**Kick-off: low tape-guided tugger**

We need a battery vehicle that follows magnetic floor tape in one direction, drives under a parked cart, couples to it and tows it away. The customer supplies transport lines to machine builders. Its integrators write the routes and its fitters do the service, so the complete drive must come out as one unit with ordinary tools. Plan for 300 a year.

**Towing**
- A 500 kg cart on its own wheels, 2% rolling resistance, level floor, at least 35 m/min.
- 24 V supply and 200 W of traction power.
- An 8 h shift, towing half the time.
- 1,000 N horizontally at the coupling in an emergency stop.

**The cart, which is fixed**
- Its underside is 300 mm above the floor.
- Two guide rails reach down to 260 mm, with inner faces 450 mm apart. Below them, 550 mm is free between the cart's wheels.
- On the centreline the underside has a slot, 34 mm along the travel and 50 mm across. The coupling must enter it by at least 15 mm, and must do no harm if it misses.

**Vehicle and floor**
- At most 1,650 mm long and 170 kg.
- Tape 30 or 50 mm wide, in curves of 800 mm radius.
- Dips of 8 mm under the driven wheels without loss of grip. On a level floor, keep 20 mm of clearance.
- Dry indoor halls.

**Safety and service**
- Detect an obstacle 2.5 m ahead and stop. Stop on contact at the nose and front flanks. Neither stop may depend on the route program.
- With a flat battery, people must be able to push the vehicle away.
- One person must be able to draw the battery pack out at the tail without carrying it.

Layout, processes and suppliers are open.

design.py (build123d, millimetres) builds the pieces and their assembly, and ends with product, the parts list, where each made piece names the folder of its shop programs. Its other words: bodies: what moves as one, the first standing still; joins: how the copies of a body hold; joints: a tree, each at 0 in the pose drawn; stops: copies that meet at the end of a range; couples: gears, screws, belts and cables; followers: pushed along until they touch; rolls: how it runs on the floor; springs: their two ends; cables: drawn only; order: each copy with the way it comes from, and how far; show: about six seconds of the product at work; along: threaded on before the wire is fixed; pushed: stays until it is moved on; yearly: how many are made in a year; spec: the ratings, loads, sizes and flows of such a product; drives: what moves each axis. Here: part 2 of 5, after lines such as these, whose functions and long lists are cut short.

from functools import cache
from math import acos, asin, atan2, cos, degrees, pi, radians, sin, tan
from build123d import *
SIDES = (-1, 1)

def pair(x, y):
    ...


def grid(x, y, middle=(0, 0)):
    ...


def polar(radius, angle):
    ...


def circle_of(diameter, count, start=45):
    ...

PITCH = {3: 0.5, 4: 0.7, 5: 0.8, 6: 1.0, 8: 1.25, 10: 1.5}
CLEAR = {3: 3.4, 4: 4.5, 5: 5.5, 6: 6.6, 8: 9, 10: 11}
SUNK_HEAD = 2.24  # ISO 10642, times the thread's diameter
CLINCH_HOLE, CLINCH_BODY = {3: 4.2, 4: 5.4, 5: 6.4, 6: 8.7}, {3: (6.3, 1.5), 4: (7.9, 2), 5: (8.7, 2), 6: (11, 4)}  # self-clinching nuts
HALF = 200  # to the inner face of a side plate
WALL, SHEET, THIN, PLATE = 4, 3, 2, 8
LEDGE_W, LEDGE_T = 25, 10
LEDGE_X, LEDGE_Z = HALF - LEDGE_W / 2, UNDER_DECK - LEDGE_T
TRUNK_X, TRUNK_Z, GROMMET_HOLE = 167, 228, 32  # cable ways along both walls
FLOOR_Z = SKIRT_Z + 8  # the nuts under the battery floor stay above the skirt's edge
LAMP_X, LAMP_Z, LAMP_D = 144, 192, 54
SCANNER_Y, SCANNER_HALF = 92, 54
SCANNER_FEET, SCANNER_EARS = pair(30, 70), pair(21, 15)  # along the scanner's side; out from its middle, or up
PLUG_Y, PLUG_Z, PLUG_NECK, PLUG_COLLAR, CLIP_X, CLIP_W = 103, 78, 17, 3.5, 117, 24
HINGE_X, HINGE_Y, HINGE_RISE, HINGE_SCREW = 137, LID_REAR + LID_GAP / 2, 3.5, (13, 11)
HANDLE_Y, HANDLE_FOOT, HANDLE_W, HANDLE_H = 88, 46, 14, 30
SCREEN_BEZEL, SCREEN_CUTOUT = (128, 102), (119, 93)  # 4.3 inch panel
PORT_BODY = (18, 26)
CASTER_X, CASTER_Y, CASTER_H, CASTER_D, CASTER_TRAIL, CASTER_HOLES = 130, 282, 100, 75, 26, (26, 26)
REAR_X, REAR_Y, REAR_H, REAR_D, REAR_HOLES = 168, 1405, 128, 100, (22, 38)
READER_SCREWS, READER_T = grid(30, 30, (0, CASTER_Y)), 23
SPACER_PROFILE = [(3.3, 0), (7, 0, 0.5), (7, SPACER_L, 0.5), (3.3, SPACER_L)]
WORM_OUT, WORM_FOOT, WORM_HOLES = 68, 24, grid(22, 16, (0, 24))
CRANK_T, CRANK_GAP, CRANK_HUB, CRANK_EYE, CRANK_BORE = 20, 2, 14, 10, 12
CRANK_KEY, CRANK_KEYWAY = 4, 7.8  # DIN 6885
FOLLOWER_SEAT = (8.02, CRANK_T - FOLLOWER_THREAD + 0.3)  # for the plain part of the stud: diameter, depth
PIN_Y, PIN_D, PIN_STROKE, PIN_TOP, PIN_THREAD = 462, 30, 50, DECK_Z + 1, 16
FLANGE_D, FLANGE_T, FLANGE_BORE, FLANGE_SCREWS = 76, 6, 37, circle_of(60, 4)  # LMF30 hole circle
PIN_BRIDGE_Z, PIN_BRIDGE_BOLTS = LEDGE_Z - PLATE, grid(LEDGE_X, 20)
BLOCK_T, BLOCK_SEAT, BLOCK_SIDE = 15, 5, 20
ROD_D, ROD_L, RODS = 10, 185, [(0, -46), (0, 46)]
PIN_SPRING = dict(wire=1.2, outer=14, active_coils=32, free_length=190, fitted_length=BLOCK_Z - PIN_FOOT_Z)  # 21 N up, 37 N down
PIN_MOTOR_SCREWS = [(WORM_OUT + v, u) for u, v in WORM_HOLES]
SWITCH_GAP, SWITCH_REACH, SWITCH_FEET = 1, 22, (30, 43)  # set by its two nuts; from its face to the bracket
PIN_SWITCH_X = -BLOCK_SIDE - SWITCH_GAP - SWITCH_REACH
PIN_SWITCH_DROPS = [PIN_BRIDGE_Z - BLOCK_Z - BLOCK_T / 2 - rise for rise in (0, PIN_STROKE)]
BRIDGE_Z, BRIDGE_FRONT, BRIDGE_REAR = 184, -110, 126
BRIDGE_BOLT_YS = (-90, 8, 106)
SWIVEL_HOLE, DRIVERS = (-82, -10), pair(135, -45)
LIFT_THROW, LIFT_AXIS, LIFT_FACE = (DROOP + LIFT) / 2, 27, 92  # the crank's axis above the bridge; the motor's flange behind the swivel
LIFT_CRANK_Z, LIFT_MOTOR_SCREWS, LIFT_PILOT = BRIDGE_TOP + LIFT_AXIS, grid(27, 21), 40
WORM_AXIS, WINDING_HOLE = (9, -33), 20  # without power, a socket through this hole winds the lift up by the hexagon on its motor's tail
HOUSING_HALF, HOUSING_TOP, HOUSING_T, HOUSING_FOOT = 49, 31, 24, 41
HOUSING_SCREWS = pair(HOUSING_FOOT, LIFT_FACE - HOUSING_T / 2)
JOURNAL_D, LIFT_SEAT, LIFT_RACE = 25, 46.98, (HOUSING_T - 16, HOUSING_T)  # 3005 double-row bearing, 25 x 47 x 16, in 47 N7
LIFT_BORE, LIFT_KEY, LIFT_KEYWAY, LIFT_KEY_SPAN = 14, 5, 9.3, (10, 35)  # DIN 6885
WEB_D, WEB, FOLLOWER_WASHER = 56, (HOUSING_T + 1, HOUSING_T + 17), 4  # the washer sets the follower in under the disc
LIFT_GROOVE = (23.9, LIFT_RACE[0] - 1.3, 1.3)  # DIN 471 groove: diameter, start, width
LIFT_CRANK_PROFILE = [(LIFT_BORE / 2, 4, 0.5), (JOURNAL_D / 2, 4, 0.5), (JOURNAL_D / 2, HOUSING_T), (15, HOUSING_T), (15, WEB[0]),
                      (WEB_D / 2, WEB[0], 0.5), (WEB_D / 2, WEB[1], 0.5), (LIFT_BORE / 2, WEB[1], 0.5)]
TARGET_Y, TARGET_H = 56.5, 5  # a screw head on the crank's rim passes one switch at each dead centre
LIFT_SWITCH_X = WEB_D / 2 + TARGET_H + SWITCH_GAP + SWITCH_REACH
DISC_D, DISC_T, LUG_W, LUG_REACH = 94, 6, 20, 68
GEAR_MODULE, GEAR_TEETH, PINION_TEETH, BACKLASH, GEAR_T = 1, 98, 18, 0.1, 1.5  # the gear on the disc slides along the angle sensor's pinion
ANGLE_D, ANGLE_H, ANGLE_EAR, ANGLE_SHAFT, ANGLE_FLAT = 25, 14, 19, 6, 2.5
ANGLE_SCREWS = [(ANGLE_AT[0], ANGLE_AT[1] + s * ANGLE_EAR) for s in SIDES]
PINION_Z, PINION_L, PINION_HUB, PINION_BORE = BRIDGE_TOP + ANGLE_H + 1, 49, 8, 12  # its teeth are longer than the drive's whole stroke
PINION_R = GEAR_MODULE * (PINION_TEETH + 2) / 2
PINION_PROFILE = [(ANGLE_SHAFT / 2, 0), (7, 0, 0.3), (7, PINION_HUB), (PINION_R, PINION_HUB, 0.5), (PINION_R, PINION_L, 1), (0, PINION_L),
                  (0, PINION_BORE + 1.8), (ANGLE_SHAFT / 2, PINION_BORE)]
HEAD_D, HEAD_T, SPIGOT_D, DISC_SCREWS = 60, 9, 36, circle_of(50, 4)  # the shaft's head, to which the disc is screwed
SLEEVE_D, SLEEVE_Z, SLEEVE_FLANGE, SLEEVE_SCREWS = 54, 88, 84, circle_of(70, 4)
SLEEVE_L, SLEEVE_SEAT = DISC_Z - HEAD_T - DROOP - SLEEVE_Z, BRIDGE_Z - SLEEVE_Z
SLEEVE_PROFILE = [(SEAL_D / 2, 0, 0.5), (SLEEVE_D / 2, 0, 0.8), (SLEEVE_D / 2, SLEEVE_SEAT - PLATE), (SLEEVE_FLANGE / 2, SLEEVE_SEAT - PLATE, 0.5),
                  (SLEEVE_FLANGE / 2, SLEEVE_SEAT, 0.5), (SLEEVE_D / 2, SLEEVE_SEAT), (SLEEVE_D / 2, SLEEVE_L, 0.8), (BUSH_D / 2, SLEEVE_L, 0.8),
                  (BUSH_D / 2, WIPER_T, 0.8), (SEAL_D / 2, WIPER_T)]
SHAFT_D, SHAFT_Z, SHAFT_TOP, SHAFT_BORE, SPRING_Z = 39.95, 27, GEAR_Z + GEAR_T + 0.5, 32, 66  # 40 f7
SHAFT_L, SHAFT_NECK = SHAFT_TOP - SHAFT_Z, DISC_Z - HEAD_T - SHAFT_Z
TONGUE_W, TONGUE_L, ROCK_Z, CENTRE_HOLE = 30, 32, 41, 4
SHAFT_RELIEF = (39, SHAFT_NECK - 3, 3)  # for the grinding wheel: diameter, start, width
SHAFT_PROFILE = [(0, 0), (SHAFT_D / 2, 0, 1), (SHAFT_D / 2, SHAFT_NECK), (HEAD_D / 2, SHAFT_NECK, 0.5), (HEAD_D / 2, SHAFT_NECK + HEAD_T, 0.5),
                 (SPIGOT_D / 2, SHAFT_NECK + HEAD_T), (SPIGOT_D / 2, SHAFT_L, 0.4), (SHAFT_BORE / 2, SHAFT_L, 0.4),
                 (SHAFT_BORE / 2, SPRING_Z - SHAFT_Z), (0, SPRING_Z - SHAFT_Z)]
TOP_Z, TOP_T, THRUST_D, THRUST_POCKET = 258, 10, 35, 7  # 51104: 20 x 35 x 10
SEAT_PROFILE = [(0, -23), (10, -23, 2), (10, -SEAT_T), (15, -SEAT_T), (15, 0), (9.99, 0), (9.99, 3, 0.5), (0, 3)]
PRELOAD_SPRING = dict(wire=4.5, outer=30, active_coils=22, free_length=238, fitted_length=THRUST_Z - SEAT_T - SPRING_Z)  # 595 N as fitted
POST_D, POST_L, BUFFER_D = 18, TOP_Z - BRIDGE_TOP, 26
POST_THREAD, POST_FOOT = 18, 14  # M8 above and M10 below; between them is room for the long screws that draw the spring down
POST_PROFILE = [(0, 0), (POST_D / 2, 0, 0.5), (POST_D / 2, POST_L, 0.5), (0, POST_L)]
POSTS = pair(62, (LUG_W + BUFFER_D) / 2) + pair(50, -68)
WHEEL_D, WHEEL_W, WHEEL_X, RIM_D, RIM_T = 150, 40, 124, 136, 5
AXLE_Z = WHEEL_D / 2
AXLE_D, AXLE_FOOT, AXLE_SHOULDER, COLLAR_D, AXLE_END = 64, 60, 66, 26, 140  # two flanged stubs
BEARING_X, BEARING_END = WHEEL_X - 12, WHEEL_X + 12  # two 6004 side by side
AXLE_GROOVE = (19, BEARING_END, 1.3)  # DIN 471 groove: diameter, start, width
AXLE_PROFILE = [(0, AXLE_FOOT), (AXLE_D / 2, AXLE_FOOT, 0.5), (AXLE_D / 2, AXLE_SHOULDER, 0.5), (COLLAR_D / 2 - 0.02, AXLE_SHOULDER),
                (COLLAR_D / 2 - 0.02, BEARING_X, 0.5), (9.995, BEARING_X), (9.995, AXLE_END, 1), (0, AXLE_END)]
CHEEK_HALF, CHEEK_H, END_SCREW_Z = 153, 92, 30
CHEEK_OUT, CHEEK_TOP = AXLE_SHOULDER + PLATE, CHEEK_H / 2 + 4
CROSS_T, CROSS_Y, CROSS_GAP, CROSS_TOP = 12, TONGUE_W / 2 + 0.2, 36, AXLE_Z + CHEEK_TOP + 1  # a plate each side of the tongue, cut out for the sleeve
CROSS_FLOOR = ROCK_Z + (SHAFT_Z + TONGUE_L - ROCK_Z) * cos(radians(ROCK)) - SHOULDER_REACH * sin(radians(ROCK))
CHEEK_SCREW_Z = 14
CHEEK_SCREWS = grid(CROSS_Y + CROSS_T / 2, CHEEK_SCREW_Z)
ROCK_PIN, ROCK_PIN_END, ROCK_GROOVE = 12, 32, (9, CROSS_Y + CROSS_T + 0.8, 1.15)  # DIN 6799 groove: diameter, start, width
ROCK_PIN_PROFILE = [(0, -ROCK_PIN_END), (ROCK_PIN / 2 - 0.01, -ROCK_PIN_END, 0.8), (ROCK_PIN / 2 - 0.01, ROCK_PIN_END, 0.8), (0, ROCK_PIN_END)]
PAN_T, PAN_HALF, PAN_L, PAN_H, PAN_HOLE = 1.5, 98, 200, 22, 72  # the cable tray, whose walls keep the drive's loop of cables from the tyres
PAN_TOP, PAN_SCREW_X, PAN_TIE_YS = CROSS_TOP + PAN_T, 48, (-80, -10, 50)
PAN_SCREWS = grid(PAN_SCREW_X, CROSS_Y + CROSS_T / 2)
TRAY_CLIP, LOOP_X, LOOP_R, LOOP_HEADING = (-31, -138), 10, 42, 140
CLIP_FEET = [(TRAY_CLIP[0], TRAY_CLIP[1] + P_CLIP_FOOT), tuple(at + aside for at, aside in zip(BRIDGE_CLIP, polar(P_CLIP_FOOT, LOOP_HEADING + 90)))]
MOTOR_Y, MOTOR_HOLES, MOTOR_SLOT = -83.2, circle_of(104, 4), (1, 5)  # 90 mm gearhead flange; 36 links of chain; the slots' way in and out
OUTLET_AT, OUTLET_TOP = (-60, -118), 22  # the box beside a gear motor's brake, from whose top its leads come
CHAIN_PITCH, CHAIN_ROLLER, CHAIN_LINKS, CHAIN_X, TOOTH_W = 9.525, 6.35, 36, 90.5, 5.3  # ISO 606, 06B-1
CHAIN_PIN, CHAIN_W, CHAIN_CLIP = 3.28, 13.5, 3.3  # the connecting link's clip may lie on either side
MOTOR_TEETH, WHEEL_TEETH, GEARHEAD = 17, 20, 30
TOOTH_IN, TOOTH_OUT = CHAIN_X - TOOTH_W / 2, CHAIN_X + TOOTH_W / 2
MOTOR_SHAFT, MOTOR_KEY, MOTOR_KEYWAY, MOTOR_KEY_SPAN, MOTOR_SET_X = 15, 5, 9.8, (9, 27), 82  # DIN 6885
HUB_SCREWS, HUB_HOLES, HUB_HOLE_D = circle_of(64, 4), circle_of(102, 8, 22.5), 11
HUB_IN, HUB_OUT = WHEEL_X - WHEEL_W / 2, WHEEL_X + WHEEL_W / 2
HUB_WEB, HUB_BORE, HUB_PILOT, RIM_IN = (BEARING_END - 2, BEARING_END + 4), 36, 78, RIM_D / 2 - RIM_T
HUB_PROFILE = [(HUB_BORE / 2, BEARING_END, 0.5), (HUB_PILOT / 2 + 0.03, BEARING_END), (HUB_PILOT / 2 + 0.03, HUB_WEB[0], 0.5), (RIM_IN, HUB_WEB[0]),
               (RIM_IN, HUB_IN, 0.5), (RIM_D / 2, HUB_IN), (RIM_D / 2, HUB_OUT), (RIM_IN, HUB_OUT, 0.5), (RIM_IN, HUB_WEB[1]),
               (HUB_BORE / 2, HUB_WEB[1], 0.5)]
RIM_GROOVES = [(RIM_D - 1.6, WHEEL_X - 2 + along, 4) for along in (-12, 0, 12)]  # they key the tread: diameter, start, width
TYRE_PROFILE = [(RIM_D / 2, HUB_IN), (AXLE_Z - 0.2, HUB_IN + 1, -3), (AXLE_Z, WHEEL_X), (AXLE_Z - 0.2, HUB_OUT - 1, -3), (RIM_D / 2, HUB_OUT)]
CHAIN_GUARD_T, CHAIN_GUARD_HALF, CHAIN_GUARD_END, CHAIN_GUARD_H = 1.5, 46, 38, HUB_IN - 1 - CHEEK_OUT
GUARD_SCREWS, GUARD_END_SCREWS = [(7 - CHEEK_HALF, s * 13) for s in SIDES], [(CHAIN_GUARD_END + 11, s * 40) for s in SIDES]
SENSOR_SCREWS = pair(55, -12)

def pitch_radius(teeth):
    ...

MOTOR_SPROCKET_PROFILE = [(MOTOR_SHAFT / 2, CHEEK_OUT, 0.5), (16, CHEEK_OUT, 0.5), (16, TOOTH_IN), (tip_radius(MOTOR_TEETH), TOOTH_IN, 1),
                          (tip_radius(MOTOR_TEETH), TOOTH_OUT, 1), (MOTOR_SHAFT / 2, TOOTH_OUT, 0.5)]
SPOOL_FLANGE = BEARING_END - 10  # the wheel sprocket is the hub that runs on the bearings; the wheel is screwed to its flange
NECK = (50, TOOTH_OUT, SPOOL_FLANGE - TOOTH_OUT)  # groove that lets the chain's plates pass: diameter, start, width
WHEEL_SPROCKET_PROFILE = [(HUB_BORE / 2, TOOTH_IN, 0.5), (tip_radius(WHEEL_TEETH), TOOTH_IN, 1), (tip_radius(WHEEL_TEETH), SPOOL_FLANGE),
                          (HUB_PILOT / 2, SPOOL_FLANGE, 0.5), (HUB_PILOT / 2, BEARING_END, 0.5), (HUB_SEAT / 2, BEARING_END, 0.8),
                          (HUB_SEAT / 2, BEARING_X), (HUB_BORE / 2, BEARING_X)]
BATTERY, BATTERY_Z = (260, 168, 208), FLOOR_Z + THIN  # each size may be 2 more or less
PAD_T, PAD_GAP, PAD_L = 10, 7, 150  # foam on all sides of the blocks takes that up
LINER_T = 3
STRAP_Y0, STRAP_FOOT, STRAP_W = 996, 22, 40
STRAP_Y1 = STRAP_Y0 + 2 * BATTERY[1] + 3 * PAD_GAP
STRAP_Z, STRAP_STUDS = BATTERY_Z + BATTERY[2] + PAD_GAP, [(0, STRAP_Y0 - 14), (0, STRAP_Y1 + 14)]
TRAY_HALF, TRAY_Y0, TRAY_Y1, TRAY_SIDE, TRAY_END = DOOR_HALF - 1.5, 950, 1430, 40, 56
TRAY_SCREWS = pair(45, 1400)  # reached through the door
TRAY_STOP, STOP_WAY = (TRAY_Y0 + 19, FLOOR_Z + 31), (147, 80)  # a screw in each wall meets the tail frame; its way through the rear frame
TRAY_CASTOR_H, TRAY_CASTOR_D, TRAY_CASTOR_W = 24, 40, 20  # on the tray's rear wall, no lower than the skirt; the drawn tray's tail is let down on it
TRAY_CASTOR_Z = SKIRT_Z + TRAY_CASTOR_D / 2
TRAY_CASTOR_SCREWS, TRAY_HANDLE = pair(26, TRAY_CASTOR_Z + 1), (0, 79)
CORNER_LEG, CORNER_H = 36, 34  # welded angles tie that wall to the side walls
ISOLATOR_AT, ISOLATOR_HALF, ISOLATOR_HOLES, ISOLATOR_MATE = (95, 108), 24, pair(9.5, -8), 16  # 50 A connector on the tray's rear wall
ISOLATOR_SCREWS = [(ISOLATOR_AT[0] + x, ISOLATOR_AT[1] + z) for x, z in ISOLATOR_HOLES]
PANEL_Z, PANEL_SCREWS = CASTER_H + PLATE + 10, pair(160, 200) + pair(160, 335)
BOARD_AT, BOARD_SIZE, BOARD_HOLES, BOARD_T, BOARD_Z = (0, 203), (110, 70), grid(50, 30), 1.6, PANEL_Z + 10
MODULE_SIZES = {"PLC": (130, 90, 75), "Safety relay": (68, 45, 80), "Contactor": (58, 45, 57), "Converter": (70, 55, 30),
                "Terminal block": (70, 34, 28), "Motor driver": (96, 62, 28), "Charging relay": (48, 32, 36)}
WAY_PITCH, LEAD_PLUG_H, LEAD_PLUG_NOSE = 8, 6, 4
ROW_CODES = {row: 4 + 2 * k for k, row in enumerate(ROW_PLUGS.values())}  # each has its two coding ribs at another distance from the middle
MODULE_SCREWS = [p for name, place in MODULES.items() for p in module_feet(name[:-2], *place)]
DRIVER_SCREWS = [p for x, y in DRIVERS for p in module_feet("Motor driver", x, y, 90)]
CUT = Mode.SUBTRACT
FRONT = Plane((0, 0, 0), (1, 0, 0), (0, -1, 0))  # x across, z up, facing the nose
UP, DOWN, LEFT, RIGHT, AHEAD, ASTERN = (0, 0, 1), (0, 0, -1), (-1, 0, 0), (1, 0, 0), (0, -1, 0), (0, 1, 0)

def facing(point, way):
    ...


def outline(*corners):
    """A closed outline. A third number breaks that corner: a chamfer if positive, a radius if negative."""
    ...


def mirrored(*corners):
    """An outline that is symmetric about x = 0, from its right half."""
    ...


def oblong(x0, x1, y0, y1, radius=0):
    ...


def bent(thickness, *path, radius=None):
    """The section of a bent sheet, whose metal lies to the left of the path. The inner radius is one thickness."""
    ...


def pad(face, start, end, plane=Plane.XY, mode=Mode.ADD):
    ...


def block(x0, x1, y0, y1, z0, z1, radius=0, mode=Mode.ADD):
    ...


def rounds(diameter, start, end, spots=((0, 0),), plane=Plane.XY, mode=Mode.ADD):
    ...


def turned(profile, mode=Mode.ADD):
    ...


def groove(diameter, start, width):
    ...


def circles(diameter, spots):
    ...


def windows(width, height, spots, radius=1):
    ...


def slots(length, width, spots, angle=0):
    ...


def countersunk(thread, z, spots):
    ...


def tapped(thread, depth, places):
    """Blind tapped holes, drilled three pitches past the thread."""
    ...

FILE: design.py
def block_outline():
    reach, ledge = RODS[1][1] + 11, WORM_OUT - CRANK_GAP - CRANK_T - 1
    return outline((-BLOCK_SIDE, -24, -8), (-10, -reach, -8), (12, -reach, -8), (ledge, -32, -6), (ledge, 32, -6), (12, reach, -8), (-10, reach, -8),
                   (-BLOCK_SIDE, 24, -8))


def make_pin_block():
    with BuildPart() as carrier:
        pad(block_outline(), 0, BLOCK_T)
        rounds(PIN_D, BLOCK_T - BLOCK_SEAT, BLOCK_T, mode=CUT)
        rounds(CLEAR[8], 0, BLOCK_T, mode=CUT)
        rounds(ROD_D + 0.5, 0, BLOCK_T, RODS, mode=CUT)
    return carrier.part


PIN_SWITCH_SCREWS = [(PIN_SWITCH_X - behind, 0) for behind in SWITCH_FEET]


def make_pin_bridge():
    with BuildPart() as bridge:
        with BuildSketch():
            add(mirrored((30, -58, -20), (130, -34, -20), (HALF - 2, -34, -3), (HALF - 2, 34, -3), (130, 34, -20), (30, 58, -20)))
            circles(45.4, [(0, 0)])
            circles(5, FLANGE_SCREWS + PIN_SWITCH_SCREWS)
            circles(CLEAR[6], RODS + PIN_MOTOR_SCREWS)
            circles(CLEAR[8], PIN_BRIDGE_BOLTS)
        extrude(amount=PLATE)
    return bridge.part


def make_guide_rod():
    with BuildPart() as rod:
        rounds(ROD_D, 0, ROD_L)
        tapped(6, 14, [facing((0, 0, 0), DOWN), facing((0, 0, ROD_L), UP)])
    return rod.part


def make_pin_foot():
    with BuildPart() as foot:
        with BuildSketch():
            SlotCenterToCenter(2 * RODS[1][1], 24, rotation=90)
            circles(CLEAR[6], RODS)
        extrude(amount=WALL)
    return foot.part


def coil(wire, outer, fitted_length, **_):
    with BuildPart() as spring:
        rounds(outer, 0, fitted_length)
        rounds(outer - 2 * wire, 0, fitted_length, mode=CUT)
    return spring.part


def make_pin_spring():
    return coil(**PIN_SPRING)


def make_spacer():
    with BuildPart() as spacer:
        turned(SPACER_PROFILE)
    return spacer.part


def crank_outline(throw):
    lean = degrees(asin((CRANK_HUB - CRANK_EYE) / throw))
    (hx, hy), (ex, ey) = polar(CRANK_HUB, 90 - lean), polar(CRANK_EYE, 90 - lean)
    with BuildSketch() as sketch:
        with BuildLine():
            ThreePointArc((hx, hy), (-CRANK_HUB, 0), (hx, -hy))
            Line((hx, -hy), (throw + ex, -ey))
            ThreePointArc((throw + ex, -ey), (throw + CRANK_EYE, 0), (throw + ex, ey))
            Line((throw + ex, ey), (hx, hy))
        make_face()
    return sketch.face()


def make_pin_crank():
    throw = PIN_STROKE / 2
    with BuildPart() as arm:
        pad(crank_outline(throw), 0, CRANK_T)
        rounds(CRANK_BORE, 0, CRANK_T, mode=CUT)
        rounds(8, 0, CRANK_T, [(throw, 0)], mode=CUT)
        rounds(FOLLOWER_SEAT[0], CRANK_T - FOLLOWER_SEAT[1], CRANK_T, [(throw, 0)], mode=CUT)
        block(-CRANK_KEY / 2, CRANK_KEY / 2, 0, CRANK_KEYWAY, 0, CRANK_T, mode=CUT)
        rounds(5, -CRANK_HUB - 1, 0, [(0, CRANK_T / 2)], Plane.YZ, CUT)
    return arm.part


def switch_bracket(heights):
    """An angle whose upright, with its face at x = 0, holds an M8 switch at each height."""
    with BuildPart() as bracket:
        pad(bent(SHEET, (0, max(heights) + 10), (0, 0), (SWITCH_FEET[1] + 8, 0)), -11, 11, FRONT)
        rounds(8.5, 0, SHEET, [(0, z) for z in heights], Plane.YZ, CUT)
        rounds(CLEAR[5], 0, SHEET, [(x, 0) for x in SWITCH_FEET], mode=CUT)
    return bracket.part


def make_pin_switch_bracket():
    return switch_bracket(PIN_SWITCH_DROPS)


# ---------------------------------------------------------------- swivel, suspension and lift

LIFT_SWITCH_SCREWS = [spot for behind in SWITCH_FEET for spot in pair(LIFT_SWITCH_X + behind, TARGET_Y)]
BRIDGE_BOLTS = [(s * LEDGE_X, y) for s in SIDES for y in BRIDGE_BOLT_YS]


def make_drive_bridge():
    with BuildPart() as bridge:
        with BuildSketch():
            add(oblong(2 - HALF, HALF - 2, BRIDGE_FRONT, BRIDGE_REAR, 4))
            circles(SLEEVE_D + 0.4, [(0, 0)])
            add(mirrored((14, 0), (14, TARGET_Y - 9, -2), (23, TARGET_Y - 9, -2), (23, LIFT_FACE - HOUSING_T, -2)), mode=CUT)  # the lift crank dips in here
            windows(50, 80, pair(140, 68), 12)
            circles(GROMMET_HOLE, [SWIVEL_HOLE])
            circles(CLEAR[8], BRIDGE_BOLTS)
            circles(CLEAR[10], POSTS)
            circles(6, SLEEVE_SCREWS)
            circles(5, LIFT_SWITCH_SCREWS)
            circles(4, DRIVER_SCREWS + ANGLE_SCREWS + CLIP_FEET[1:])
        extrude(amount=PLATE)
        with Locations(*level(HOUSING_SCREWS, 0, DOWN)):
            CounterSinkHole(CLEAR[8] / 2, SUNK_HEAD * 8 / 2, counter_sink_angle=90)
    return bridge.part


def make_swivel_sleeve():
    with BuildPart() as sleeve:
        turned(SLEEVE_PROFILE)
        rounds(CLEAR[6], SLEEVE_SEAT - PLATE, SLEEVE_SEAT, SLEEVE_SCREWS, mode=CUT)
    return sleeve.part


def make_swivel_shaft():
    with BuildPart() as shaft:
        turned(SHAFT_PROFILE)
        groove(*SHAFT_RELIEF)
        turned([(0, 0), (CENTRE_HOLE * tan(pi / 6), 0), (0, CENTRE_HOLE)], CUT)
        for side in SIDES:
            block(-SHAFT_D, SHAFT_D, side * TONGUE_W / 2, side * SHAFT_D, 0, TONGUE_L, mode=CUT)
        rounds(ROCK_PIN + 0.05, -SHAFT_D, SHAFT_D, [(0, ROCK_Z - SHAFT_Z)], FRONT, CUT)
        rounds(5, SHAFT_NECK, SHAFT_NECK + HEAD_T, DISC_SCREWS, mode=CUT)
    return shaft.part


def make_lift_disc():
    with BuildPart() as disc:
        with BuildSketch():
            Circle(DISC_D / 2)
            add(oblong(-LUG_W / 2, LUG_W / 2, -LUG_REACH, 0, 3))
            circles(SPIGOT_D + 0.3, [(0, 0)])
            circles(CLEAR[5], DISC_SCREWS)
        extrude(amount=DISC_T)
    return disc.part


def cut_involute(teeth, start, end):
    """Spur teeth of 20 degrees, with a gap on +x."""
    pitch, pressure = GEAR_MODULE * teeth / 2, radians(20)
    base, root = pitch * cos(pressure), pitch - 1.25 * GEAR_MODULE
    roll = lambda radius: tan(lean := acos(min(1, base / radius))) - lean
    flank = [polar(radius, degrees((pi * GEAR_MODULE / 2 + BACKLASH) / 2 / pitch + roll(radius) - roll(pitch)))
             for radius in (root, pitch, pitch + 1.2 * GEAR_MODULE)]
    other = [(x, -y) for x, y in flank]
    with BuildSketch() as gap:
        with BuildLine():
            ThreePointArc(*flank)
            Line(flank[2], other[2])
            ThreePointArc(*other[::-1])
            Line(other[0], flank[0])
        make_face()
    pad(Sketch([Rot(0, 0, k * 360 / teeth) * gap.face() for k in range(teeth)]), start, end, mode=CUT)


def angle_gear_blank():
    with BuildPart() as blank:
        with BuildSketch():
            Circle(GEAR_MODULE * (GEAR_TEETH + 2) / 2)
            circles(SPIGOT_D + 0.2, [(0, 0)])
            circles(CLEAR[5], DISC_SCREWS)
        extrude(amount=GEAR_T)
    return blank.part


def make_angle_gear():
    blank = angle_gear_blank()
    with BuildPart() as gear:
        add(blank)
        cut_involute(GEAR_TEETH, 0, GEAR_T)
    return gear.part


def make_angle_pinion():
    with BuildPart() as pinion:
        turned(PINION_PROFILE)
        cut_involute(PINION_TEETH, PINION_HUB, PINION_L)
        rounds(3, 0, PINION_R, [(0, PINION_HUB / 2)], Plane.YZ, CUT)
    return pinion.part


def make_spring_seat():
    with BuildPart() as seat:
        turned(SEAT_PROFILE)
    return seat.part


def make_preload_spring():
    return coil(**PRELOAD_SPRING)


def make_top_plate():
    (rear_x, rear_y), (front_x, front_y) = POSTS[1], POSTS[3]
    with BuildPart() as plate:
        pad(mirrored((front_x + 13, front_y - 14, -12), (rear_x + 16, rear_y + 14, -12)), 0, TOP_T)
        rounds(THRUST_D + 0.1, 0, THRUST_POCKET, mode=CUT)
        countersunk(8, TOP_T, POSTS)
    return plate.part


def make_top_post():
    core = (10 - PITCH[10]) / 2
    with BuildPart() as post:
        turned(POST_PROFILE)
        turned([(0, 0), (5, 0), (5, POST_FOOT), (core, POST_FOOT), (core, POST_L - POST_THREAD - core * tan(radians(31))), (0, POST_L - POST_THREAD)], CUT)
        rounds(8, POST_FOOT, POST_L, mode=CUT)
    return post.part


def make_stop_sleeve():
    with BuildPart() as sleeve:
        rounds(BUFFER_D, 0, POST_L)
        rounds(POST_D, 0, POST_L, mode=CUT)
    return sleeve.part


CRANK_TARGET = facing((0, -WEB_D / 2, LIFT_FACE - TARGET_Y), AHEAD)


def make_lift_crank():  # z runs from the motor's flange toward the follower
    with BuildPart() as crank:
        turned(LIFT_CRANK_PROFILE)
        groove(*LIFT_GROOVE)
        block(-LIFT_KEY / 2, LIFT_KEY / 2, 0, LIFT_KEYWAY, 0, WEB[1], mode=CUT)
        rounds(8, HOUSING_T, WEB[1], [(LIFT_THROW, 0)], mode=CUT)
        rounds(FOLLOWER_SEAT[0], WEB[1] + FOLLOWER_WASHER - FOLLOWER_SEAT[1], WEB[1], [(LIFT_THROW, 0)], mode=CUT)
        tapped(5, 9, [CRANK_TARGET])
    return crank.part


def housing_outline():
    return mirrored((HOUSING_HALF, -LIFT_AXIS, 1), (HOUSING_HALF, HOUSING_TOP, 10))


def make_lift_housing():  # it holds the crank's bearing, and the motor hangs on its back
    with BuildPart() as housing:
        pad(housing_outline(), 0, HOUSING_T)
        turned([(0, 0), (LIFT_PILOT / 2 + 0.5, 0), (LIFT_PILOT / 2, 0.5), (LIFT_PILOT / 2, LIFT_RACE[0]), (LIFT_SEAT / 2, LIFT_RACE[0]),
                (LIFT_SEAT / 2, HOUSING_T - 0.5), (LIFT_SEAT / 2 + 0.5, HOUSING_T), (0, HOUSING_T)], CUT)
        rounds(CLEAR[6], 0, HOUSING_T, LIFT_MOTOR_SCREWS, mode=CUT)
        tapped(8, 20, [facing((s * HOUSING_FOOT, -LIFT_AXIS, HOUSING_T / 2), (0, -1, 0)) for s in SIDES])
    return housing.part


def make_lift_switch_bracket():
    return switch_bracket([LIFT_AXIS])


# ---------------------------------------------------------------- traction: z runs out along the axle, y is up


def make_cross_plate():  # x across, y up from the floor
    with BuildPart() as plate:
        with BuildSketch():
            add(mirrored((AXLE_FOOT, SHAFT_Z, 10), (AXLE_FOOT, CROSS_TOP), (CROSS_GAP, CROSS_TOP), (CROSS_GAP, CROSS_FLOOR, -6)))
            circles(ROCK_PIN, [(0, ROCK_Z)])
        extrude(amount=CROSS_T)
        tapped(6, 13, [facing((s * AXLE_FOOT, AXLE_Z + t * CHEEK_SCREW_Z, CROSS_T / 2), (s, 0, 0)) for s in SIDES for t in SIDES])
        tapped(4, 8, [facing((s * PAN_SCREW_X, CROSS_TOP, CROSS_T / 2), (0, 1, 0)) for s in SIDES])
    return plate.part


def make_axle():
    with BuildPart() as axle:
        turned(AXLE_PROFILE)
        groove(*AXLE_GROOVE)
        rounds(CLEAR[6], AXLE_FOOT, AXLE_SHOULDER, CHEEK_SCREWS, mode=CUT)
    return axle.part


def make_rock_pin():
    diameter, start, width = ROCK_GROOVE
    with BuildPart() as pin:
        turned(ROCK_PIN_PROFILE)
        groove(diameter, start, width)
        groove(diameter, -start - width, width)
    return pin.part


MOTOR_BOLTS = [(MOTOR_Y + u, v) for u, v in MOTOR_HOLES]


def make_drive_cheek():
    play, shift = sum(MOTOR_SLOT), (MOTOR_SLOT[0] - MOTOR_SLOT[1]) / 2
    with BuildPart() as cheek:
        with BuildSketch():
            Rectangle(2 * CHEEK_HALF, 2 * CHEEK_TOP)
            circles(COLLAR_D + 0.2, [(0, 0)])
            circles(CLEAR[6], CHEEK_SCREWS)
            slots(42 + play, 42, [(MOTOR_Y + shift, 0)])
            slots(CLEAR[8] + play, CLEAR[8], [(x + shift, y) for x, y in MOTOR_BOLTS])
            slots(72 + play, 72, [(-MOTOR_Y - shift, 0)])  # for the other motor's brake
            circles(4, GUARD_SCREWS + GUARD_END_SCREWS)
        extrude(amount=PLATE)
        tapped(4, 9, [facing((s * CHEEK_HALF, t * END_SCREW_Z, PLATE / 2), (s, 0, 0)) for s in SIDES for t in SIDES])
    return cheek.part


def make_cable_tray():
    flat, end, notch, front = PAN_HALF - 5, -PAN_L / 2, TRAY_CLIP[0] - 10, TRAY_CLIP[1] - 14  # the front motor's leads come up beside the notch
    with BuildPart() as tray:
        pad(bent(PAN_T, (-PAN_HALF, PAN_H), (-PAN_HALF, 0), (PAN_HALF, 0), (PAN_HALF, PAN_H)), end, -end, FRONT)
        pad(outline((-flat, end), (notch, end - 22, -6), (notch, front, -4), (flat - 28, front, -10), (flat, end - 24, -10), (flat, end)), 0, PAN_T)
        rounds(PAN_HOLE, 0, PAN_T, mode=CUT)
        rounds(CLEAR[4], 0, PAN_T, PAN_SCREWS, mode=CUT)
        rounds(CLINCH_HOLE[4], 0, PAN_T, CLIP_FEET[:1], mode=CUT)
        rounds(5, 0, PAN_T, [(20 - PAN_HALF, y) for y in PAN_TIE_YS], mode=CUT)  # for the ties of the rear leads
        rounds(5, -PAN_HALF, PAN_T - PAN_HALF, [(y, 12) for y in PAN_TIE_YS], Plane.YZ, CUT)
    return tray.part


END_SCREWS = grid(AXLE_SHOULDER + PLATE / 2, END_SCREW_Z)


def make_end_plate():  # aluminium, so that it leaves the tape's field alone
    with BuildPart() as plate:
        with BuildSketch():
            RectangleRounded(2 * CHEEK_OUT + 8, CHEEK_H, 5)
            circles(CLEAR[4], END_SCREWS)
            circles(CLINCH_HOLE[4], SENSOR_SCREWS)
        extrude(amount=SHEET)
    return plate.part


def make_chain_guard():
    """A hood over the motor's sprocket, whose two walls run on behind the wheel."""
    web, mouth, under, flat = 16 - CHEEK_HALF, -46, CHAIN_GUARD_H - CHAIN_GUARD_T, CHAIN_GUARD_HALF - CHAIN_GUARD_T
    with BuildPart() as guard:
        pad(bent(CHAIN_GUARD_T, (1 - CHEEK_HALF, 0), (web, 0), (web, under), (mouth, under)), -flat, flat, FRONT)
        pad(bent(CHAIN_GUARD_T, (-CHAIN_GUARD_HALF, 1), (-CHAIN_GUARD_HALF, under), (CHAIN_GUARD_HALF, under), (CHAIN_GUARD_HALF, 1)), web + 4, mouth,
            Plane.YZ)
        for side in SIDES:
            block(mouth, CHAIN_GUARD_END, side * CHAIN_GUARD_HALF, side * (CHAIN_GUARD_HALF + CHAIN_GUARD_T), 1, under - 4)
        rounds(CLEAR[4], 0, CHAIN_GUARD_T, GUARD_SCREWS, mode=CUT)
    return guard.part


def make_chain_guard_end():
    with BuildPart() as end:
        pad(bent(CHAIN_GUARD_T, (CHAIN_GUARD_END, CHAIN_GUARD_H - 2), (CHAIN_GUARD_END, 0), (CHAIN_GUARD_END + 18, 0)), -CHAIN_GUARD_HALF,
            CHAIN_GUARD_HALF, FRONT)
        rounds(CLEAR[4], 0, CHAIN_GUARD_T, GUARD_END_SCREWS, mode=CUT)
    return end.part


def make_wheel_hub():
    with BuildPart() as hub:
        turned(HUB_PROFILE)
        for key in RIM_GROOVES:
            groove(*key)
        rounds(CLEAR[6], *HUB_WEB, HUB_SCREWS, mode=CUT)
        rounds(HUB_HOLE_D, *HUB_WEB, HUB_HOLES, mode=CUT)
    return hub.part


def make_tyre():  # polyurethane, moulded on the primed rim
    with BuildPart() as tyre:
        turned(TYRE_PROFILE)
        for diameter, start, width in RIM_GROOVES:
            turned([(diameter / 2, start), (RIM_D / 2, start), (RIM_D / 2, start + width), (diameter / 2, start + width)])
    return tyre.part


SEAT_R = CHAIN_ROLLER / 2 + 0.1


def tooth_gap(teeth):
    """The gap on +x: a seat for the roller, and flanks that are arcs about the neighbouring rollers."""
    radius, flank = pitch_radius(teeth), CHAIN_PITCH - SEAT_R
    next_x, next_y = polar(radius, 360 / teeth)
    points = [(next_x + dx, next_y + dy) for dx, dy in (polar(flank, 180 / teeth - 90 + swing) for swing in (0, 19, 38))]
    other = [(x, -y) for x, y in points]
    with BuildSketch() as gap:
        with BuildLine():
            ThreePointArc(*points)
            Line(points[2], other[2])
            ThreePointArc(*other[::-1])
            ThreePointArc(other[0], (radius - SEAT_R, 0), points[0])
        make_face()
    return gap.face()


def cut_teeth(teeth):
    gap = tooth_gap(teeth)
    pad(Sketch([Rot(0, 0, k * 360 / teeth) * gap for k in range(teeth)]), TOOTH_IN - 1, TOOTH_OUT + 1, mode=CUT)


def make_wheel_sprocket():
    with BuildPart() as sprocket:
        turned(WHEEL_SPROCKET_PROFILE)
        groove(*NECK)
        cut_teeth(WHEEL_TEETH)
        rounds(6, SPOOL_FLANGE, BEARING_END, HUB_SCREWS, mode=CUT)
    return sprocket.part


def make_motor_sprocket():
    with BuildPart() as sprocket:
        turned(MOTOR_SPROCKET_PROFILE)
        cut_teeth(MOTOR_TEETH)
        block(0, MOTOR_KEYWAY, -MOTOR_KEY / 2, MOTOR_KEY / 2, AXLE_SHOULDER, HUB_IN, mode=CUT)
        rounds(5, -17, 0, [(0, MOTOR_SET_X)], FRONT, CUT)
    return sprocket.part


# The chain leaves the wheel sprocket along its upper run; one link is a tooth on a sprocket and a pitch on a run.
CHAIN_LEAN = degrees(asin((pitch_radius(WHEEL_TEETH) - pitch_radius(MOTOR_TEETH)) / -MOTOR_Y))
RUN_LINKS = (CHAIN_LINKS - WHEEL_TEETH * (0.5 + CHAIN_LEAN / 180) - MOTOR_TEETH * (0.5 - CHAIN_LEAN / 180)) / 2
MOTOR_WRAP = MOTOR_TEETH * (0.5 - CHAIN_LEAN / 180)
WHEEL_PHASE, MOTOR_PHASE = 90 + CHAIN_LEAN, 90 + CHAIN_LEAN - RUN_LINKS * 360 / MOTOR_TEETH


def chain_pin(link):
    wheel = lambda angle: Vector(polar(pitch_radius(WHEEL_TEETH), angle))
    motor = lambda angle: Vector(polar(pitch_radius(MOTOR_TEETH), angle)) + Vector(MOTOR_Y, 0)
    upper, lower = 90 + CHAIN_LEAN, -90 - CHAIN_LEAN
    if link <= RUN_LINKS:
        return wheel(upper) + (motor(upper) - wheel(upper)) * (link / RUN_LINKS)
    if link <= RUN_LINKS + MOTOR_WRAP:
        return motor(MOTOR_PHASE + link * 360 / MOTOR_TEETH)
    if link <= 2 * RUN_LINKS + MOTOR_WRAP:
        return motor(lower) + (wheel(lower) - motor(lower)) * ((link - RUN_LINKS - MOTOR_WRAP) / RUN_LINKS)
    return wheel(WHEEL_PHASE + (link - CHAIN_LINKS) * 360 / WHEEL_TEETH)

def make_chain():
    pins = [chain_pin(link) for link in range(CHAIN_LINKS)]
    links = [Pos((a + b) / 2) * Rot(0, 0, degrees(atan2((b - a).Y, (b - a).X))) for a, b in zip(pins, pins[1:] + pins[:1])]
    with BuildPart() as chain:
        rounds(CHAIN_ROLLER, CHAIN_X - 3.2, CHAIN_X + 3.2, [(pin.X, pin.Y) for pin in pins])
        for row, middle, height in ((links[::2], 3.6, 8.2), (links[1::2], 4.8, 7.4)):
            with BuildSketch(*[Plane.XY.offset(CHAIN_X + s * middle - 0.7) for s in SIDES]):
                with Locations(*row):
                    SlotCenterToCenter(CHAIN_PITCH, height)
            extrude(amount=1.4)
        rounds(CHAIN_PIN, CHAIN_X - CHAIN_W / 2, CHAIN_X + CHAIN_W / 2, [(pin.X, pin.Y) for pin in pins])
        rounds(CHAIN_PIN, CHAIN_X, CHAIN_X + CHAIN_W / 2 + CHAIN_CLIP, [(pin.X, pin.Y) for pin in pins[1:3]])
        with BuildSketch(Plane.XY.offset(CHAIN_X + CHAIN_W / 2)):
            with Locations(links[1]):
                SlotCenterToCenter(CHAIN_PITCH, 7)
        extrude(amount=0.8)
    return chain.part


# ---------------------------------------------------------------- battery and electrics

TRAY_HANDLE_SCREWS = [(TRAY_HANDLE[0] + s * HANDLE_FOOT, TRAY_HANDLE[1]) for s in SIDES]


def make_battery_tray():
    ends, top, (x, z) = TRAY_HALF - 10, FLOOR_Z + TRAY_END, ISOLATOR_AT
    with BuildPart() as tray:
        pad(bent(THIN, (-TRAY_HALF, FLOOR_Z + TRAY_SIDE), (-TRAY_HALF, FLOOR_Z), (TRAY_HALF, FLOOR_Z), (TRAY_HALF, FLOOR_Z + TRAY_SIDE)),
            -TRAY_Y1 + 16, -TRAY_Y0 - 8, FRONT)
        pad(bent(THIN, (TRAY_Y0, top), (TRAY_Y0, FLOOR_Z), (TRAY_Y0 + 8, FLOOR_Z)), -ends, ends, Plane.YZ)
        pad(bent(THIN, (TRAY_Y1 - 16, FLOOR_Z), (TRAY_Y1, FLOOR_Z), (TRAY_Y1, top)), -ends, ends, Plane.YZ)
        pad(outline((2 * x - ends, top), (ends, top), (ends, z + ISOLATOR_HALF, -6), (2 * x - ends, z + ISOLATOR_HALF, -6)), -TRAY_Y1, THIN - TRAY_Y1, FRONT)
        pad(oblong(-50, 50, top - 40, top - 14, 12), -TRAY_Y0 - THIN, -TRAY_Y0, FRONT, CUT)  # front grip
        rounds(5, FLOOR_Z, BATTERY_Z, STRAP_STUDS, mode=CUT)
        rounds(CLEAR[6], FLOOR_Z, BATTERY_Z, TRAY_SCREWS, mode=CUT)
        rounds(CLINCH_HOLE[4], -TRAY_Y1, THIN - TRAY_Y1, TRAY_HANDLE_SCREWS + TRAY_CASTOR_SCREWS, FRONT, CUT)
        rounds(CLINCH_HOLE[3], -TRAY_Y1, THIN - TRAY_Y1, ISOLATOR_SCREWS, FRONT, CUT)
        rounds(CLINCH_HOLE[6], -TRAY_HALF, TRAY_HALF, [TRAY_STOP], Plane.YZ, CUT)
    return tray.part


def make_tray_corner():
    with BuildPart() as corner:
        pad(bent(THIN, (0, -CORNER_LEG), (0, 0), (-CORNER_LEG, 0)), -CORNER_H / 2, CORNER_H / 2)
    return corner.part


def make_battery_strap():
    path = [(STRAP_Y0 - STRAP_FOOT, BATTERY_Z), (STRAP_Y0, BATTERY_Z), (STRAP_Y0, STRAP_Z),
            (STRAP_Y1, STRAP_Z), (STRAP_Y1, BATTERY_Z), (STRAP_Y1 + STRAP_FOOT, BATTERY_Z)]
    with BuildPart() as strap:
        pad(bent(THIN, *path), -STRAP_W / 2, STRAP_W / 2, Plane.YZ)
        rounds(CLEAR[5], BATTERY_Z, BATTERY_Z + THIN, STRAP_STUDS, mode=CUT)
    return strap.part


def make_battery_pad():
    with BuildPart() as foam:
        block(2 - STRAP_W / 2, STRAP_W / 2 - 2, -PAD_L / 2, PAD_L / 2, 0, PAD_T)
    return foam.part


def make_tray_liner():
    with BuildPart() as foam:
        block(-15, 15, -BATTERY[1], BATTERY[1], 0, LINER_T)
    return foam.part


BOARD_SCREWS = [(BOARD_AT[0] + x, BOARD_AT[1] + y) for x, y in BOARD_HOLES]


def make_electrics_plate():
    with BuildPart() as plate:
        with BuildSketch():
            add(mirrored((168, 164, 18), (168, 348, -5)))
            circles(CLEAR[5], PANEL_SCREWS)
            circles(CLINCH_HOLE[4], MODULE_SCREWS)
            circles(4.2, BOARD_SCREWS)
        extrude(amount=THIN)
    return plate.part


def make_output_board():
    with BuildPart() as board:
        with BuildSketch():
            Rectangle(*BOARD_SIZE)
            circles(3.2, BOARD_HOLES)
        extrude(amount=BOARD_T)
    return board.part


# ---------------------------------------------------------------- bought units


def make_scanner():
    half = SCANNER_HALF
    with BuildPart() as scanner:
        pad(mirrored((half, 2 - half, 10), (half, half, 10)), 4, 46)
        turned([(0, 46), (43, 46), (47, 70), (49, 70), (49, 76, -2), (0, 76)])
        block(-12.5, 12.5, 1 - half, 3 - half, 15, 24, mode=CUT)
        rounds(2.5, half - 3, half, [(-36, 19), (-36, 25), (-5, 40)], FRONT, CUT)
        rounds(5, 44.5, 46, pair(46, -22), mode=CUT)  # screws of the hood
        for side in SIDES:
            rounds(4, side * (half - 9), side * half, SCANNER_EARS, Plane.YZ, CUT)
    return scanner.part


def make_scanner_base():
    with BuildPart() as base:
        pad(mirrored((SCANNER_HALF, -SCANNER_HALF, 11), (SCANNER_HALF, SCANNER_HALF, 10)), 0, 4)
    return base.part


def make_scanner_display():
    with BuildPart() as display:
        block(-12.5, 12.5, 1.8 - SCANNER_HALF, 3 - SCANNER_HALF, 15, 24)
    return display.part


def make_charging_plug():
    with BuildPart() as plug:
        turned([(0, -PLUG_COLLAR), (10, -PLUG_COLLAR, 1), (10, -0.5), (PLUG_NECK / 2, -0.5), (PLUG_NECK / 2, 37), (20, 40, -1), (20, 46, -1),
                (17.5, 47), (17.5, 67, -1.5), (0, 67)])
    return plug.part


def make_plug_contact():
    with BuildPart() as contact:
        turned([(0, 67), (3.5, 67), (3.5, 77), (5.5, 79, -2), (5.5, 86, -4), (0, 86)])
    return contact.part


def panel_barrel(depth):
    """The M22 x 1 barrel of a panel device, with its contact block behind."""
    rounds(22, -14, 0)
    rounds(20.5, -depth, -14)


def make_lamp():
    with BuildPart() as lamp:
        r = LAMP_D / 2
        turned([(0, 0), (r, 0), (r, 5, -2), (r - 6, 7), (r - 7, 6), (r - 13, 8.5), (r - 14, 7.5), (7, 9.5), (6, 8.5), (0, 9.5)])
        panel_barrel(28)
    return lamp.part


def make_sounder():
    with BuildPart() as sounder:
        turned([(0, 0), (22.5, 0), (22.5, 4, -2), (0, 4)])
        rounds(3, 2, 4, circle_of(26, 10) + circle_of(12, 5), mode=CUT)
        panel_barrel(20)
    return sounder.part


def make_button():
    with BuildPart() as button:
        turned([(0, 0), (14.5, 0), (14.5, 10, 1), (11.7, 10), (11.7, 6), (0, 6)])
        panel_barrel(35)
    return button.part


def make_button_cap():
    with BuildPart() as cap:
        turned([(0, 6), (11.5, 6), (11.5, 11.5, -1), (0, 11.5)])
    return cap.part


def make_switch_body():
    with BuildPart() as body:
        turned([(0, 0), (14.5, 0), (14.5, 12, 1), (0, 12)])
        panel_barrel(50)
    return body.part


def make_stop_head():
    with BuildPart() as head:
        turned([(0, 12), (15, 12), (15.5, 22), (20, 25, -1), (20, 30, -2), (14, 31), (13, 30.3), (0, 30.8)])
    return head.part


def make_selector_knob():
    with BuildPart() as knob:
        turned([(0, 12), (13, 12), (12.5, 18, -1.5), (0, 18)])
        pad(outline((-15, 13, -1), (14, 13, -1), (14, 29, -2), (-15, 31, -2)), -3.5, 3.5, FRONT)
    return knob.part


SCREEN_GLASS = (112, 82)


def make_screen():
    (w, h), (cut_w, cut_h), (glass_w, glass_h) = [(a / 2, b / 2) for a, b in (SCREEN_BEZEL, SCREEN_CUTOUT, SCREEN_GLASS)]
    with BuildPart() as screen:
        block(-w, w, -h, h, 0, 6, 3)
        block(0.5 - cut_w, cut_w - 0.5, 0.5 - cut_h, cut_h - 0.5, -30, 0, 2)
        block(-glass_w, glass_w, -glass_h - 6, glass_h + 2, 4, 6, mode=CUT)
        for side in SIDES:
            block(side * (cut_w - 4), side * cut_w, -8, 8, -16, -12, mode=CUT)
    return screen.part


def make_screen_glass():
    with BuildPart() as glass:
        block(-SCREEN_GLASS[0] / 2, SCREEN_GLASS[0] / 2, -SCREEN_GLASS[1] / 2 - 6, SCREEN_GLASS[1] / 2 + 2, 4, 5.5)
    return glass.part


def make_screen_clamp():
    edge = SCREEN_CUTOUT[0] / 2
    with BuildPart() as clamp:
        block(edge - 4, edge + 10, -8, 8, -16, -12)
        rounds(5, -22, -THIN, [(edge + 5.5, 0)])
    return clamp.part


def make_port():
    w, d = PORT_BODY[0] / 2, PORT_BODY[1] / 2
    with BuildPart() as port:
        block(-12, 12, -23.5, 23.5, 0, 3, 2)
        block(-w, w, -d, d, -22, 0, 1.5)
        for side in SIDES:  # latches under the lid
            block(side * (w - 2.2), side * w, -5, 5, -16, -1, mode=CUT)
            pad(outline(*[(side * x, z) for x, z in ((w - 1, -16), (w, -16), (w, -8), (w + 0.8, -THIN - 0.05), (w - 1, -THIN - 0.05))]), -4, 4, FRONT)
        block(-8.5, 8.5, -2, 12, 0.5, 3, mode=CUT)
        block(-10, 10, -3.5, 13.5, 0.5, 1.5, mode=CUT)
    return port.part


def make_port_socket():
    with BuildPart() as socket:
        block(-8.5, 8.5, -2, 12, 0.5, 5)
        block(-10, 10, -3.5, 13.5, 0.5, 1.5)
        block(-6, 6, 3, 8.5, 1.5, 5, mode=CUT)
    return socket.part


def hinge_leaf(way):
    block(-20, 20, 0, way * 16.5, -HINGE_RISE, 2 - HINGE_RISE, 1.5)
    rounds(CLEAR[3], -HINGE_RISE, 0, pair(HINGE_SCREW[0], way * HINGE_SCREW[1]), mode=CUT)


def make_hinge_base():
    with BuildPart() as base:
        hinge_leaf(1)
        rounds(2 * HINGE_RISE - 0.2, -20, 20, plane=Plane.YZ)
        block(-7.1, 7.1, -4, 3.7, -4, 4, mode=CUT)
        rounds(3, -8, 8, plane=Plane.YZ)
    return base.part


def make_hinge_flap():
    with BuildPart() as flap:
        hinge_leaf(-1)
        for side in SIDES:
            block(side * 7, side * 21, -3.7, 1, -4, 4, mode=CUT)
        rounds(2 * HINGE_RISE - 0.2, -7, 7, plane=Plane.YZ)
        rounds(3, -8, 8, plane=Plane.YZ, mode=CUT)
    return flap.part


def wheel_fork(crown_z, trail, radius, crown):
    """Two legs and an axle bolt under a crown; z = 0 is the floor."""
    legs = outline((-crown, crown_z), (trail - 13, radius - 12, -11), (trail + 13, radius - 12, -11), (max(crown, trail + 4), crown_z))
    for side in SIDES:
        pad(legs, min(side * 16, side * 18.5), max(side * 16, side * 18.5), Plane.YZ)
    rounds(10, -18.5, 18.5, [(trail, radius)], Plane.YZ)


def make_caster_top():
    with BuildPart() as top:
        block(-35, 35, -35, 35, CASTER_H - 3, CASTER_H, 6)
        rounds(CLEAR[8], CASTER_H - 3, CASTER_H, grid(*CASTER_HOLES), mode=CUT)
        rounds(48, CASTER_H - 13, CASTER_H - 3)
        rounds(12, CASTER_H - 19, CASTER_H - 13)
        rounds(20, CASTER_H - 21, CASTER_H - 19)
    return top.part


def make_caster_fork():
    with BuildPart() as fork:
        block(-18.5, 18.5, -22, CASTER_TRAIL + 4, CASTER_H - 19, CASTER_H - 13)
        rounds(12.1, CASTER_H - 19, CASTER_H - 13, mode=CUT)
        wheel_fork(CASTER_H - 19, CASTER_TRAIL, CASTER_D / 2, 22)
    return fork.part


def make_rear_fork():
    with BuildPart() as fork:
        block(-29.5, 29.5, -48, 48, REAR_H - 3, REAR_H, 6)
        rounds(CLEAR[8], REAR_H - 3, REAR_H, grid(*REAR_HOLES), mode=CUT)
        wheel_fork(REAR_H - 3, 0, REAR_D / 2, 28)
    return fork.part


def support_wheel(diameter):
    r = diameter / 2
    half = [(5.05, 15.9), (11, 15.9), (12, 10), (r - 14, 10), (r - 12, 15), (r, 15, -4)]
    with BuildPart() as wheel:
        turned(half + [(x, -z, *edge) for x, z, *edge in half[::-1]])
    return wheel.part


def make_tray_castor():  # z = 0 is the tray's rear wall, and the axle lies along x
    leg, holes = TRAY_CASTOR_W / 2 + 0.1, [(x, TRAY_CASTOR_Z - z) for x, z in TRAY_CASTOR_SCREWS]
    with BuildPart() as fork:
        block(-33, 33, -9, 7, 0, 2.5, 3)
        rounds(CLEAR[4], 0, 2.5, holes, mode=CUT)
        for side in SIDES:
            pad(outline((-9, 2.5), (7, 2.5), (7, TRAY_CASTOR_H + 7, -6), (-7, TRAY_CASTOR_H + 7, -6)), *sorted((side * leg, side * (leg + 2.5))), Plane.YZ)
        rounds(6, -leg - 2.5, leg + 2.5, [(0, TRAY_CASTOR_H)], Plane.YZ)
    return fork.part


def make_gearmotor():  # gearhead, finned motor and brake
    with BuildPart() as motor:
        block(-45, 45, -45, 45, -62, 0, 6)
        rounds(78, -102, -62)
        for z in range(-100, -64, 8):
            block(-44, 44, -44, 44, z, z + 4, 14)
        rounds(66, -134, -102)
        block(OUTLET_AT[0], -20, 0, OUTLET_TOP, OUTLET_AT[1] - 13, OUTLET_AT[1] + 13, 2)
        rounds(40, 0, 3)
        rounds(MOTOR_SHAFT + 0.1, -20, 3, mode=CUT)
        rounds(8, -15, 0, MOTOR_HOLES, mode=CUT)
    return motor.part


def keyed_shaft(diameter, length, key, key_from, key_to):
    with BuildPart() as shaft:
        turned([(0, -20), (diameter / 2 - 0.01, -20), (diameter / 2 - 0.01, length, 0.6), (0, length)])
        pad(oblong(-key / 2, key / 2, key_from, key_to, key / 2 - 0.01), diameter / 2 - 0.6 * key, diameter, Plane.YZ, CUT)
    return shaft.part


def parallel_key(diameter, key, key_from, key_to):
    with BuildPart() as piece:
        pad(oblong(-key / 2, key / 2, key_from, key_to, key / 2 - 0.01), diameter / 2 - 0.6 * key, diameter / 2 + 0.4 * key, Plane.YZ)
    return piece.part


def make_pin_motor():
    with BuildPart() as motor:
        block(-32, 32, -WORM_FOOT, 44, -48, 0, 4)
        rounds(46, -104, -32, [(21, -24)], Plane.YZ)
        rounds(24, -110, -104, [(21, -24)], Plane.YZ)
        rounds(CRANK_BORE + 0.1, -20, 0, mode=CUT)
        rounds(6, WORM_FOOT - 14, WORM_FOOT, [(u, -v) for u, v in WORM_HOLES], FRONT, CUT)
    return motor.part


def make_lift_motor():
    with BuildPart() as motor:
        block(-40, 40, 1 - LIFT_AXIS, 38, -60, 0, 4)
        rounds(LIFT_PILOT - 0.05, 0, 2)
        rounds(62, -160, -40, [WORM_AXIS], Plane.YZ)
        rounds(30, -164, -160, [WORM_AXIS], Plane.YZ)
        pad(Pos(*WORM_AXIS) * outline(*circle_of(8 / cos(pi / 6), 6)), -172, -164, Plane.YZ)
        rounds(LIFT_BORE + 0.1, -20, 2, mode=CUT)
        rounds(20.1, -20, -14, mode=CUT)
        rounds(6, -13, 0, LIFT_MOTOR_SCREWS, mode=CUT)
    return motor.part


def make_lift_motor_shaft():
    with BuildPart() as shaft:
        add(keyed_shaft(LIFT_BORE, LIFT_KEY_SPAN[1] + 3, LIFT_KEY, *LIFT_KEY_SPAN))
        rounds(20, -20, -14.05)
    return shaft.part


def make_follower_stud():
    with BuildPart() as stud:
        turned([(0, -CRANK_T), (4, -CRANK_T, 0.6), (4, 0), (6.5, 0), (6.5, 0.6), (5, 0.6), (5, 11.6), (6.5, 11.6), (6.5, 12.2), (0, 12.2)])
    return stud.part


def ring(bore, outside, start, end):
    with BuildPart() as piece:
        rounds(outside, start, end)
        rounds(bore, start, end, mode=CUT)
    return piece.part


def circlip(groove_d, outside, thickness):
    with BuildPart() as clip:
        add(ring(groove_d, outside, 0, thickness))
        block(0, outside, -1.5, 1.5, 0, thickness, mode=CUT)
    return clip.part


def make_pin_bushing():
    bore = PIN_D / 2 + 0.02
    with BuildPart() as bushing:
        turned([(bore, -54, 0.5), (22.5, -54, 0.5), (22.5, 0), (37, 0), (37, LEDGE_T), (bore, LEDGE_T)])
        rounds(CLEAR[6], 0, LEDGE_T, FLANGE_SCREWS, mode=CUT)
    return bushing.part


def make_proximity_switch():  # its face at z = 0
    with BuildPart() as switch:
        rounds(8, -38, 0)
        rounds(6, -44, -38)
    return switch.part


def make_angle_sensor():
    with BuildPart() as sensor:
        rounds(ANGLE_D, 0, ANGLE_H)
        block(-4.5, 4.5, -ANGLE_EAR - 4.5, ANGLE_EAR + 4.5, 0, 3, 4)
        rounds(CLEAR[4], 0, 3, [(0, s * ANGLE_EAR) for s in SIDES], mode=CUT)
        rounds(ANGLE_SHAFT + 0.05, 4, ANGLE_H, mode=CUT)
    return sensor.part


def make_angle_sensor_shaft():
    top = ANGLE_H + PINION_BORE - 1
    with BuildPart() as shaft:
        turned([(0, 4), (ANGLE_SHAFT / 2 - 0.01, 4), (ANGLE_SHAFT / 2 - 0.01, top, 0.3), (0, top)])
        block(ANGLE_FLAT, ANGLE_SHAFT, -ANGLE_SHAFT, ANGLE_SHAFT, ANGLE_H + 1, top, mode=CUT)
    return shaft.part


def floor_sensor(half, foot):
    with BuildPart() as sensor:
        block(-half, half, foot, 0, 0, 17, 2)
        rounds(CLEAR[4], 0, 17, SENSOR_SCREWS, mode=CUT)
        rounds(10, -22, 0, [(0, 8.5)], FRONT)
    return sensor.part


def make_tag_reader():
    with BuildPart() as reader:
        block(-40, 40, -40, 40, 0, READER_T, 8)
        rounds(CLEAR[6], 0, READER_T, [(x, y - CASTER_Y) for x, y in READER_SCREWS], mode=CUT)
    return reader.part


def ways(kind):
    return 2 * int(MODULE_SIZES[kind][0] / 2 / WAY_PITCH) - 1


def keyed_nose(kind, side, over=0):
    """Two ribs on one flank: the plug enters one way round, and its own socket only."""
    half, flank, rib = ways(kind) * WAY_PITCH / 2 - 1 + over, 2.5 + over, ROW_CODES[kind, side]
    return mirrored((half, -flank), (half, flank), (rib + 0.6, flank), (rib + 0.6, 4), (rib - 0.6, 4), (rib - 0.6, flank))


def way_place(kind, k, side):
    """Where a lead leaves the k-th way along one side of a control unit."""
    w, d, h = MODULE_SIZES[kind]
    return Pos(WAY_PITCH * k, side * (d / 2 - 5.5), h - 8)
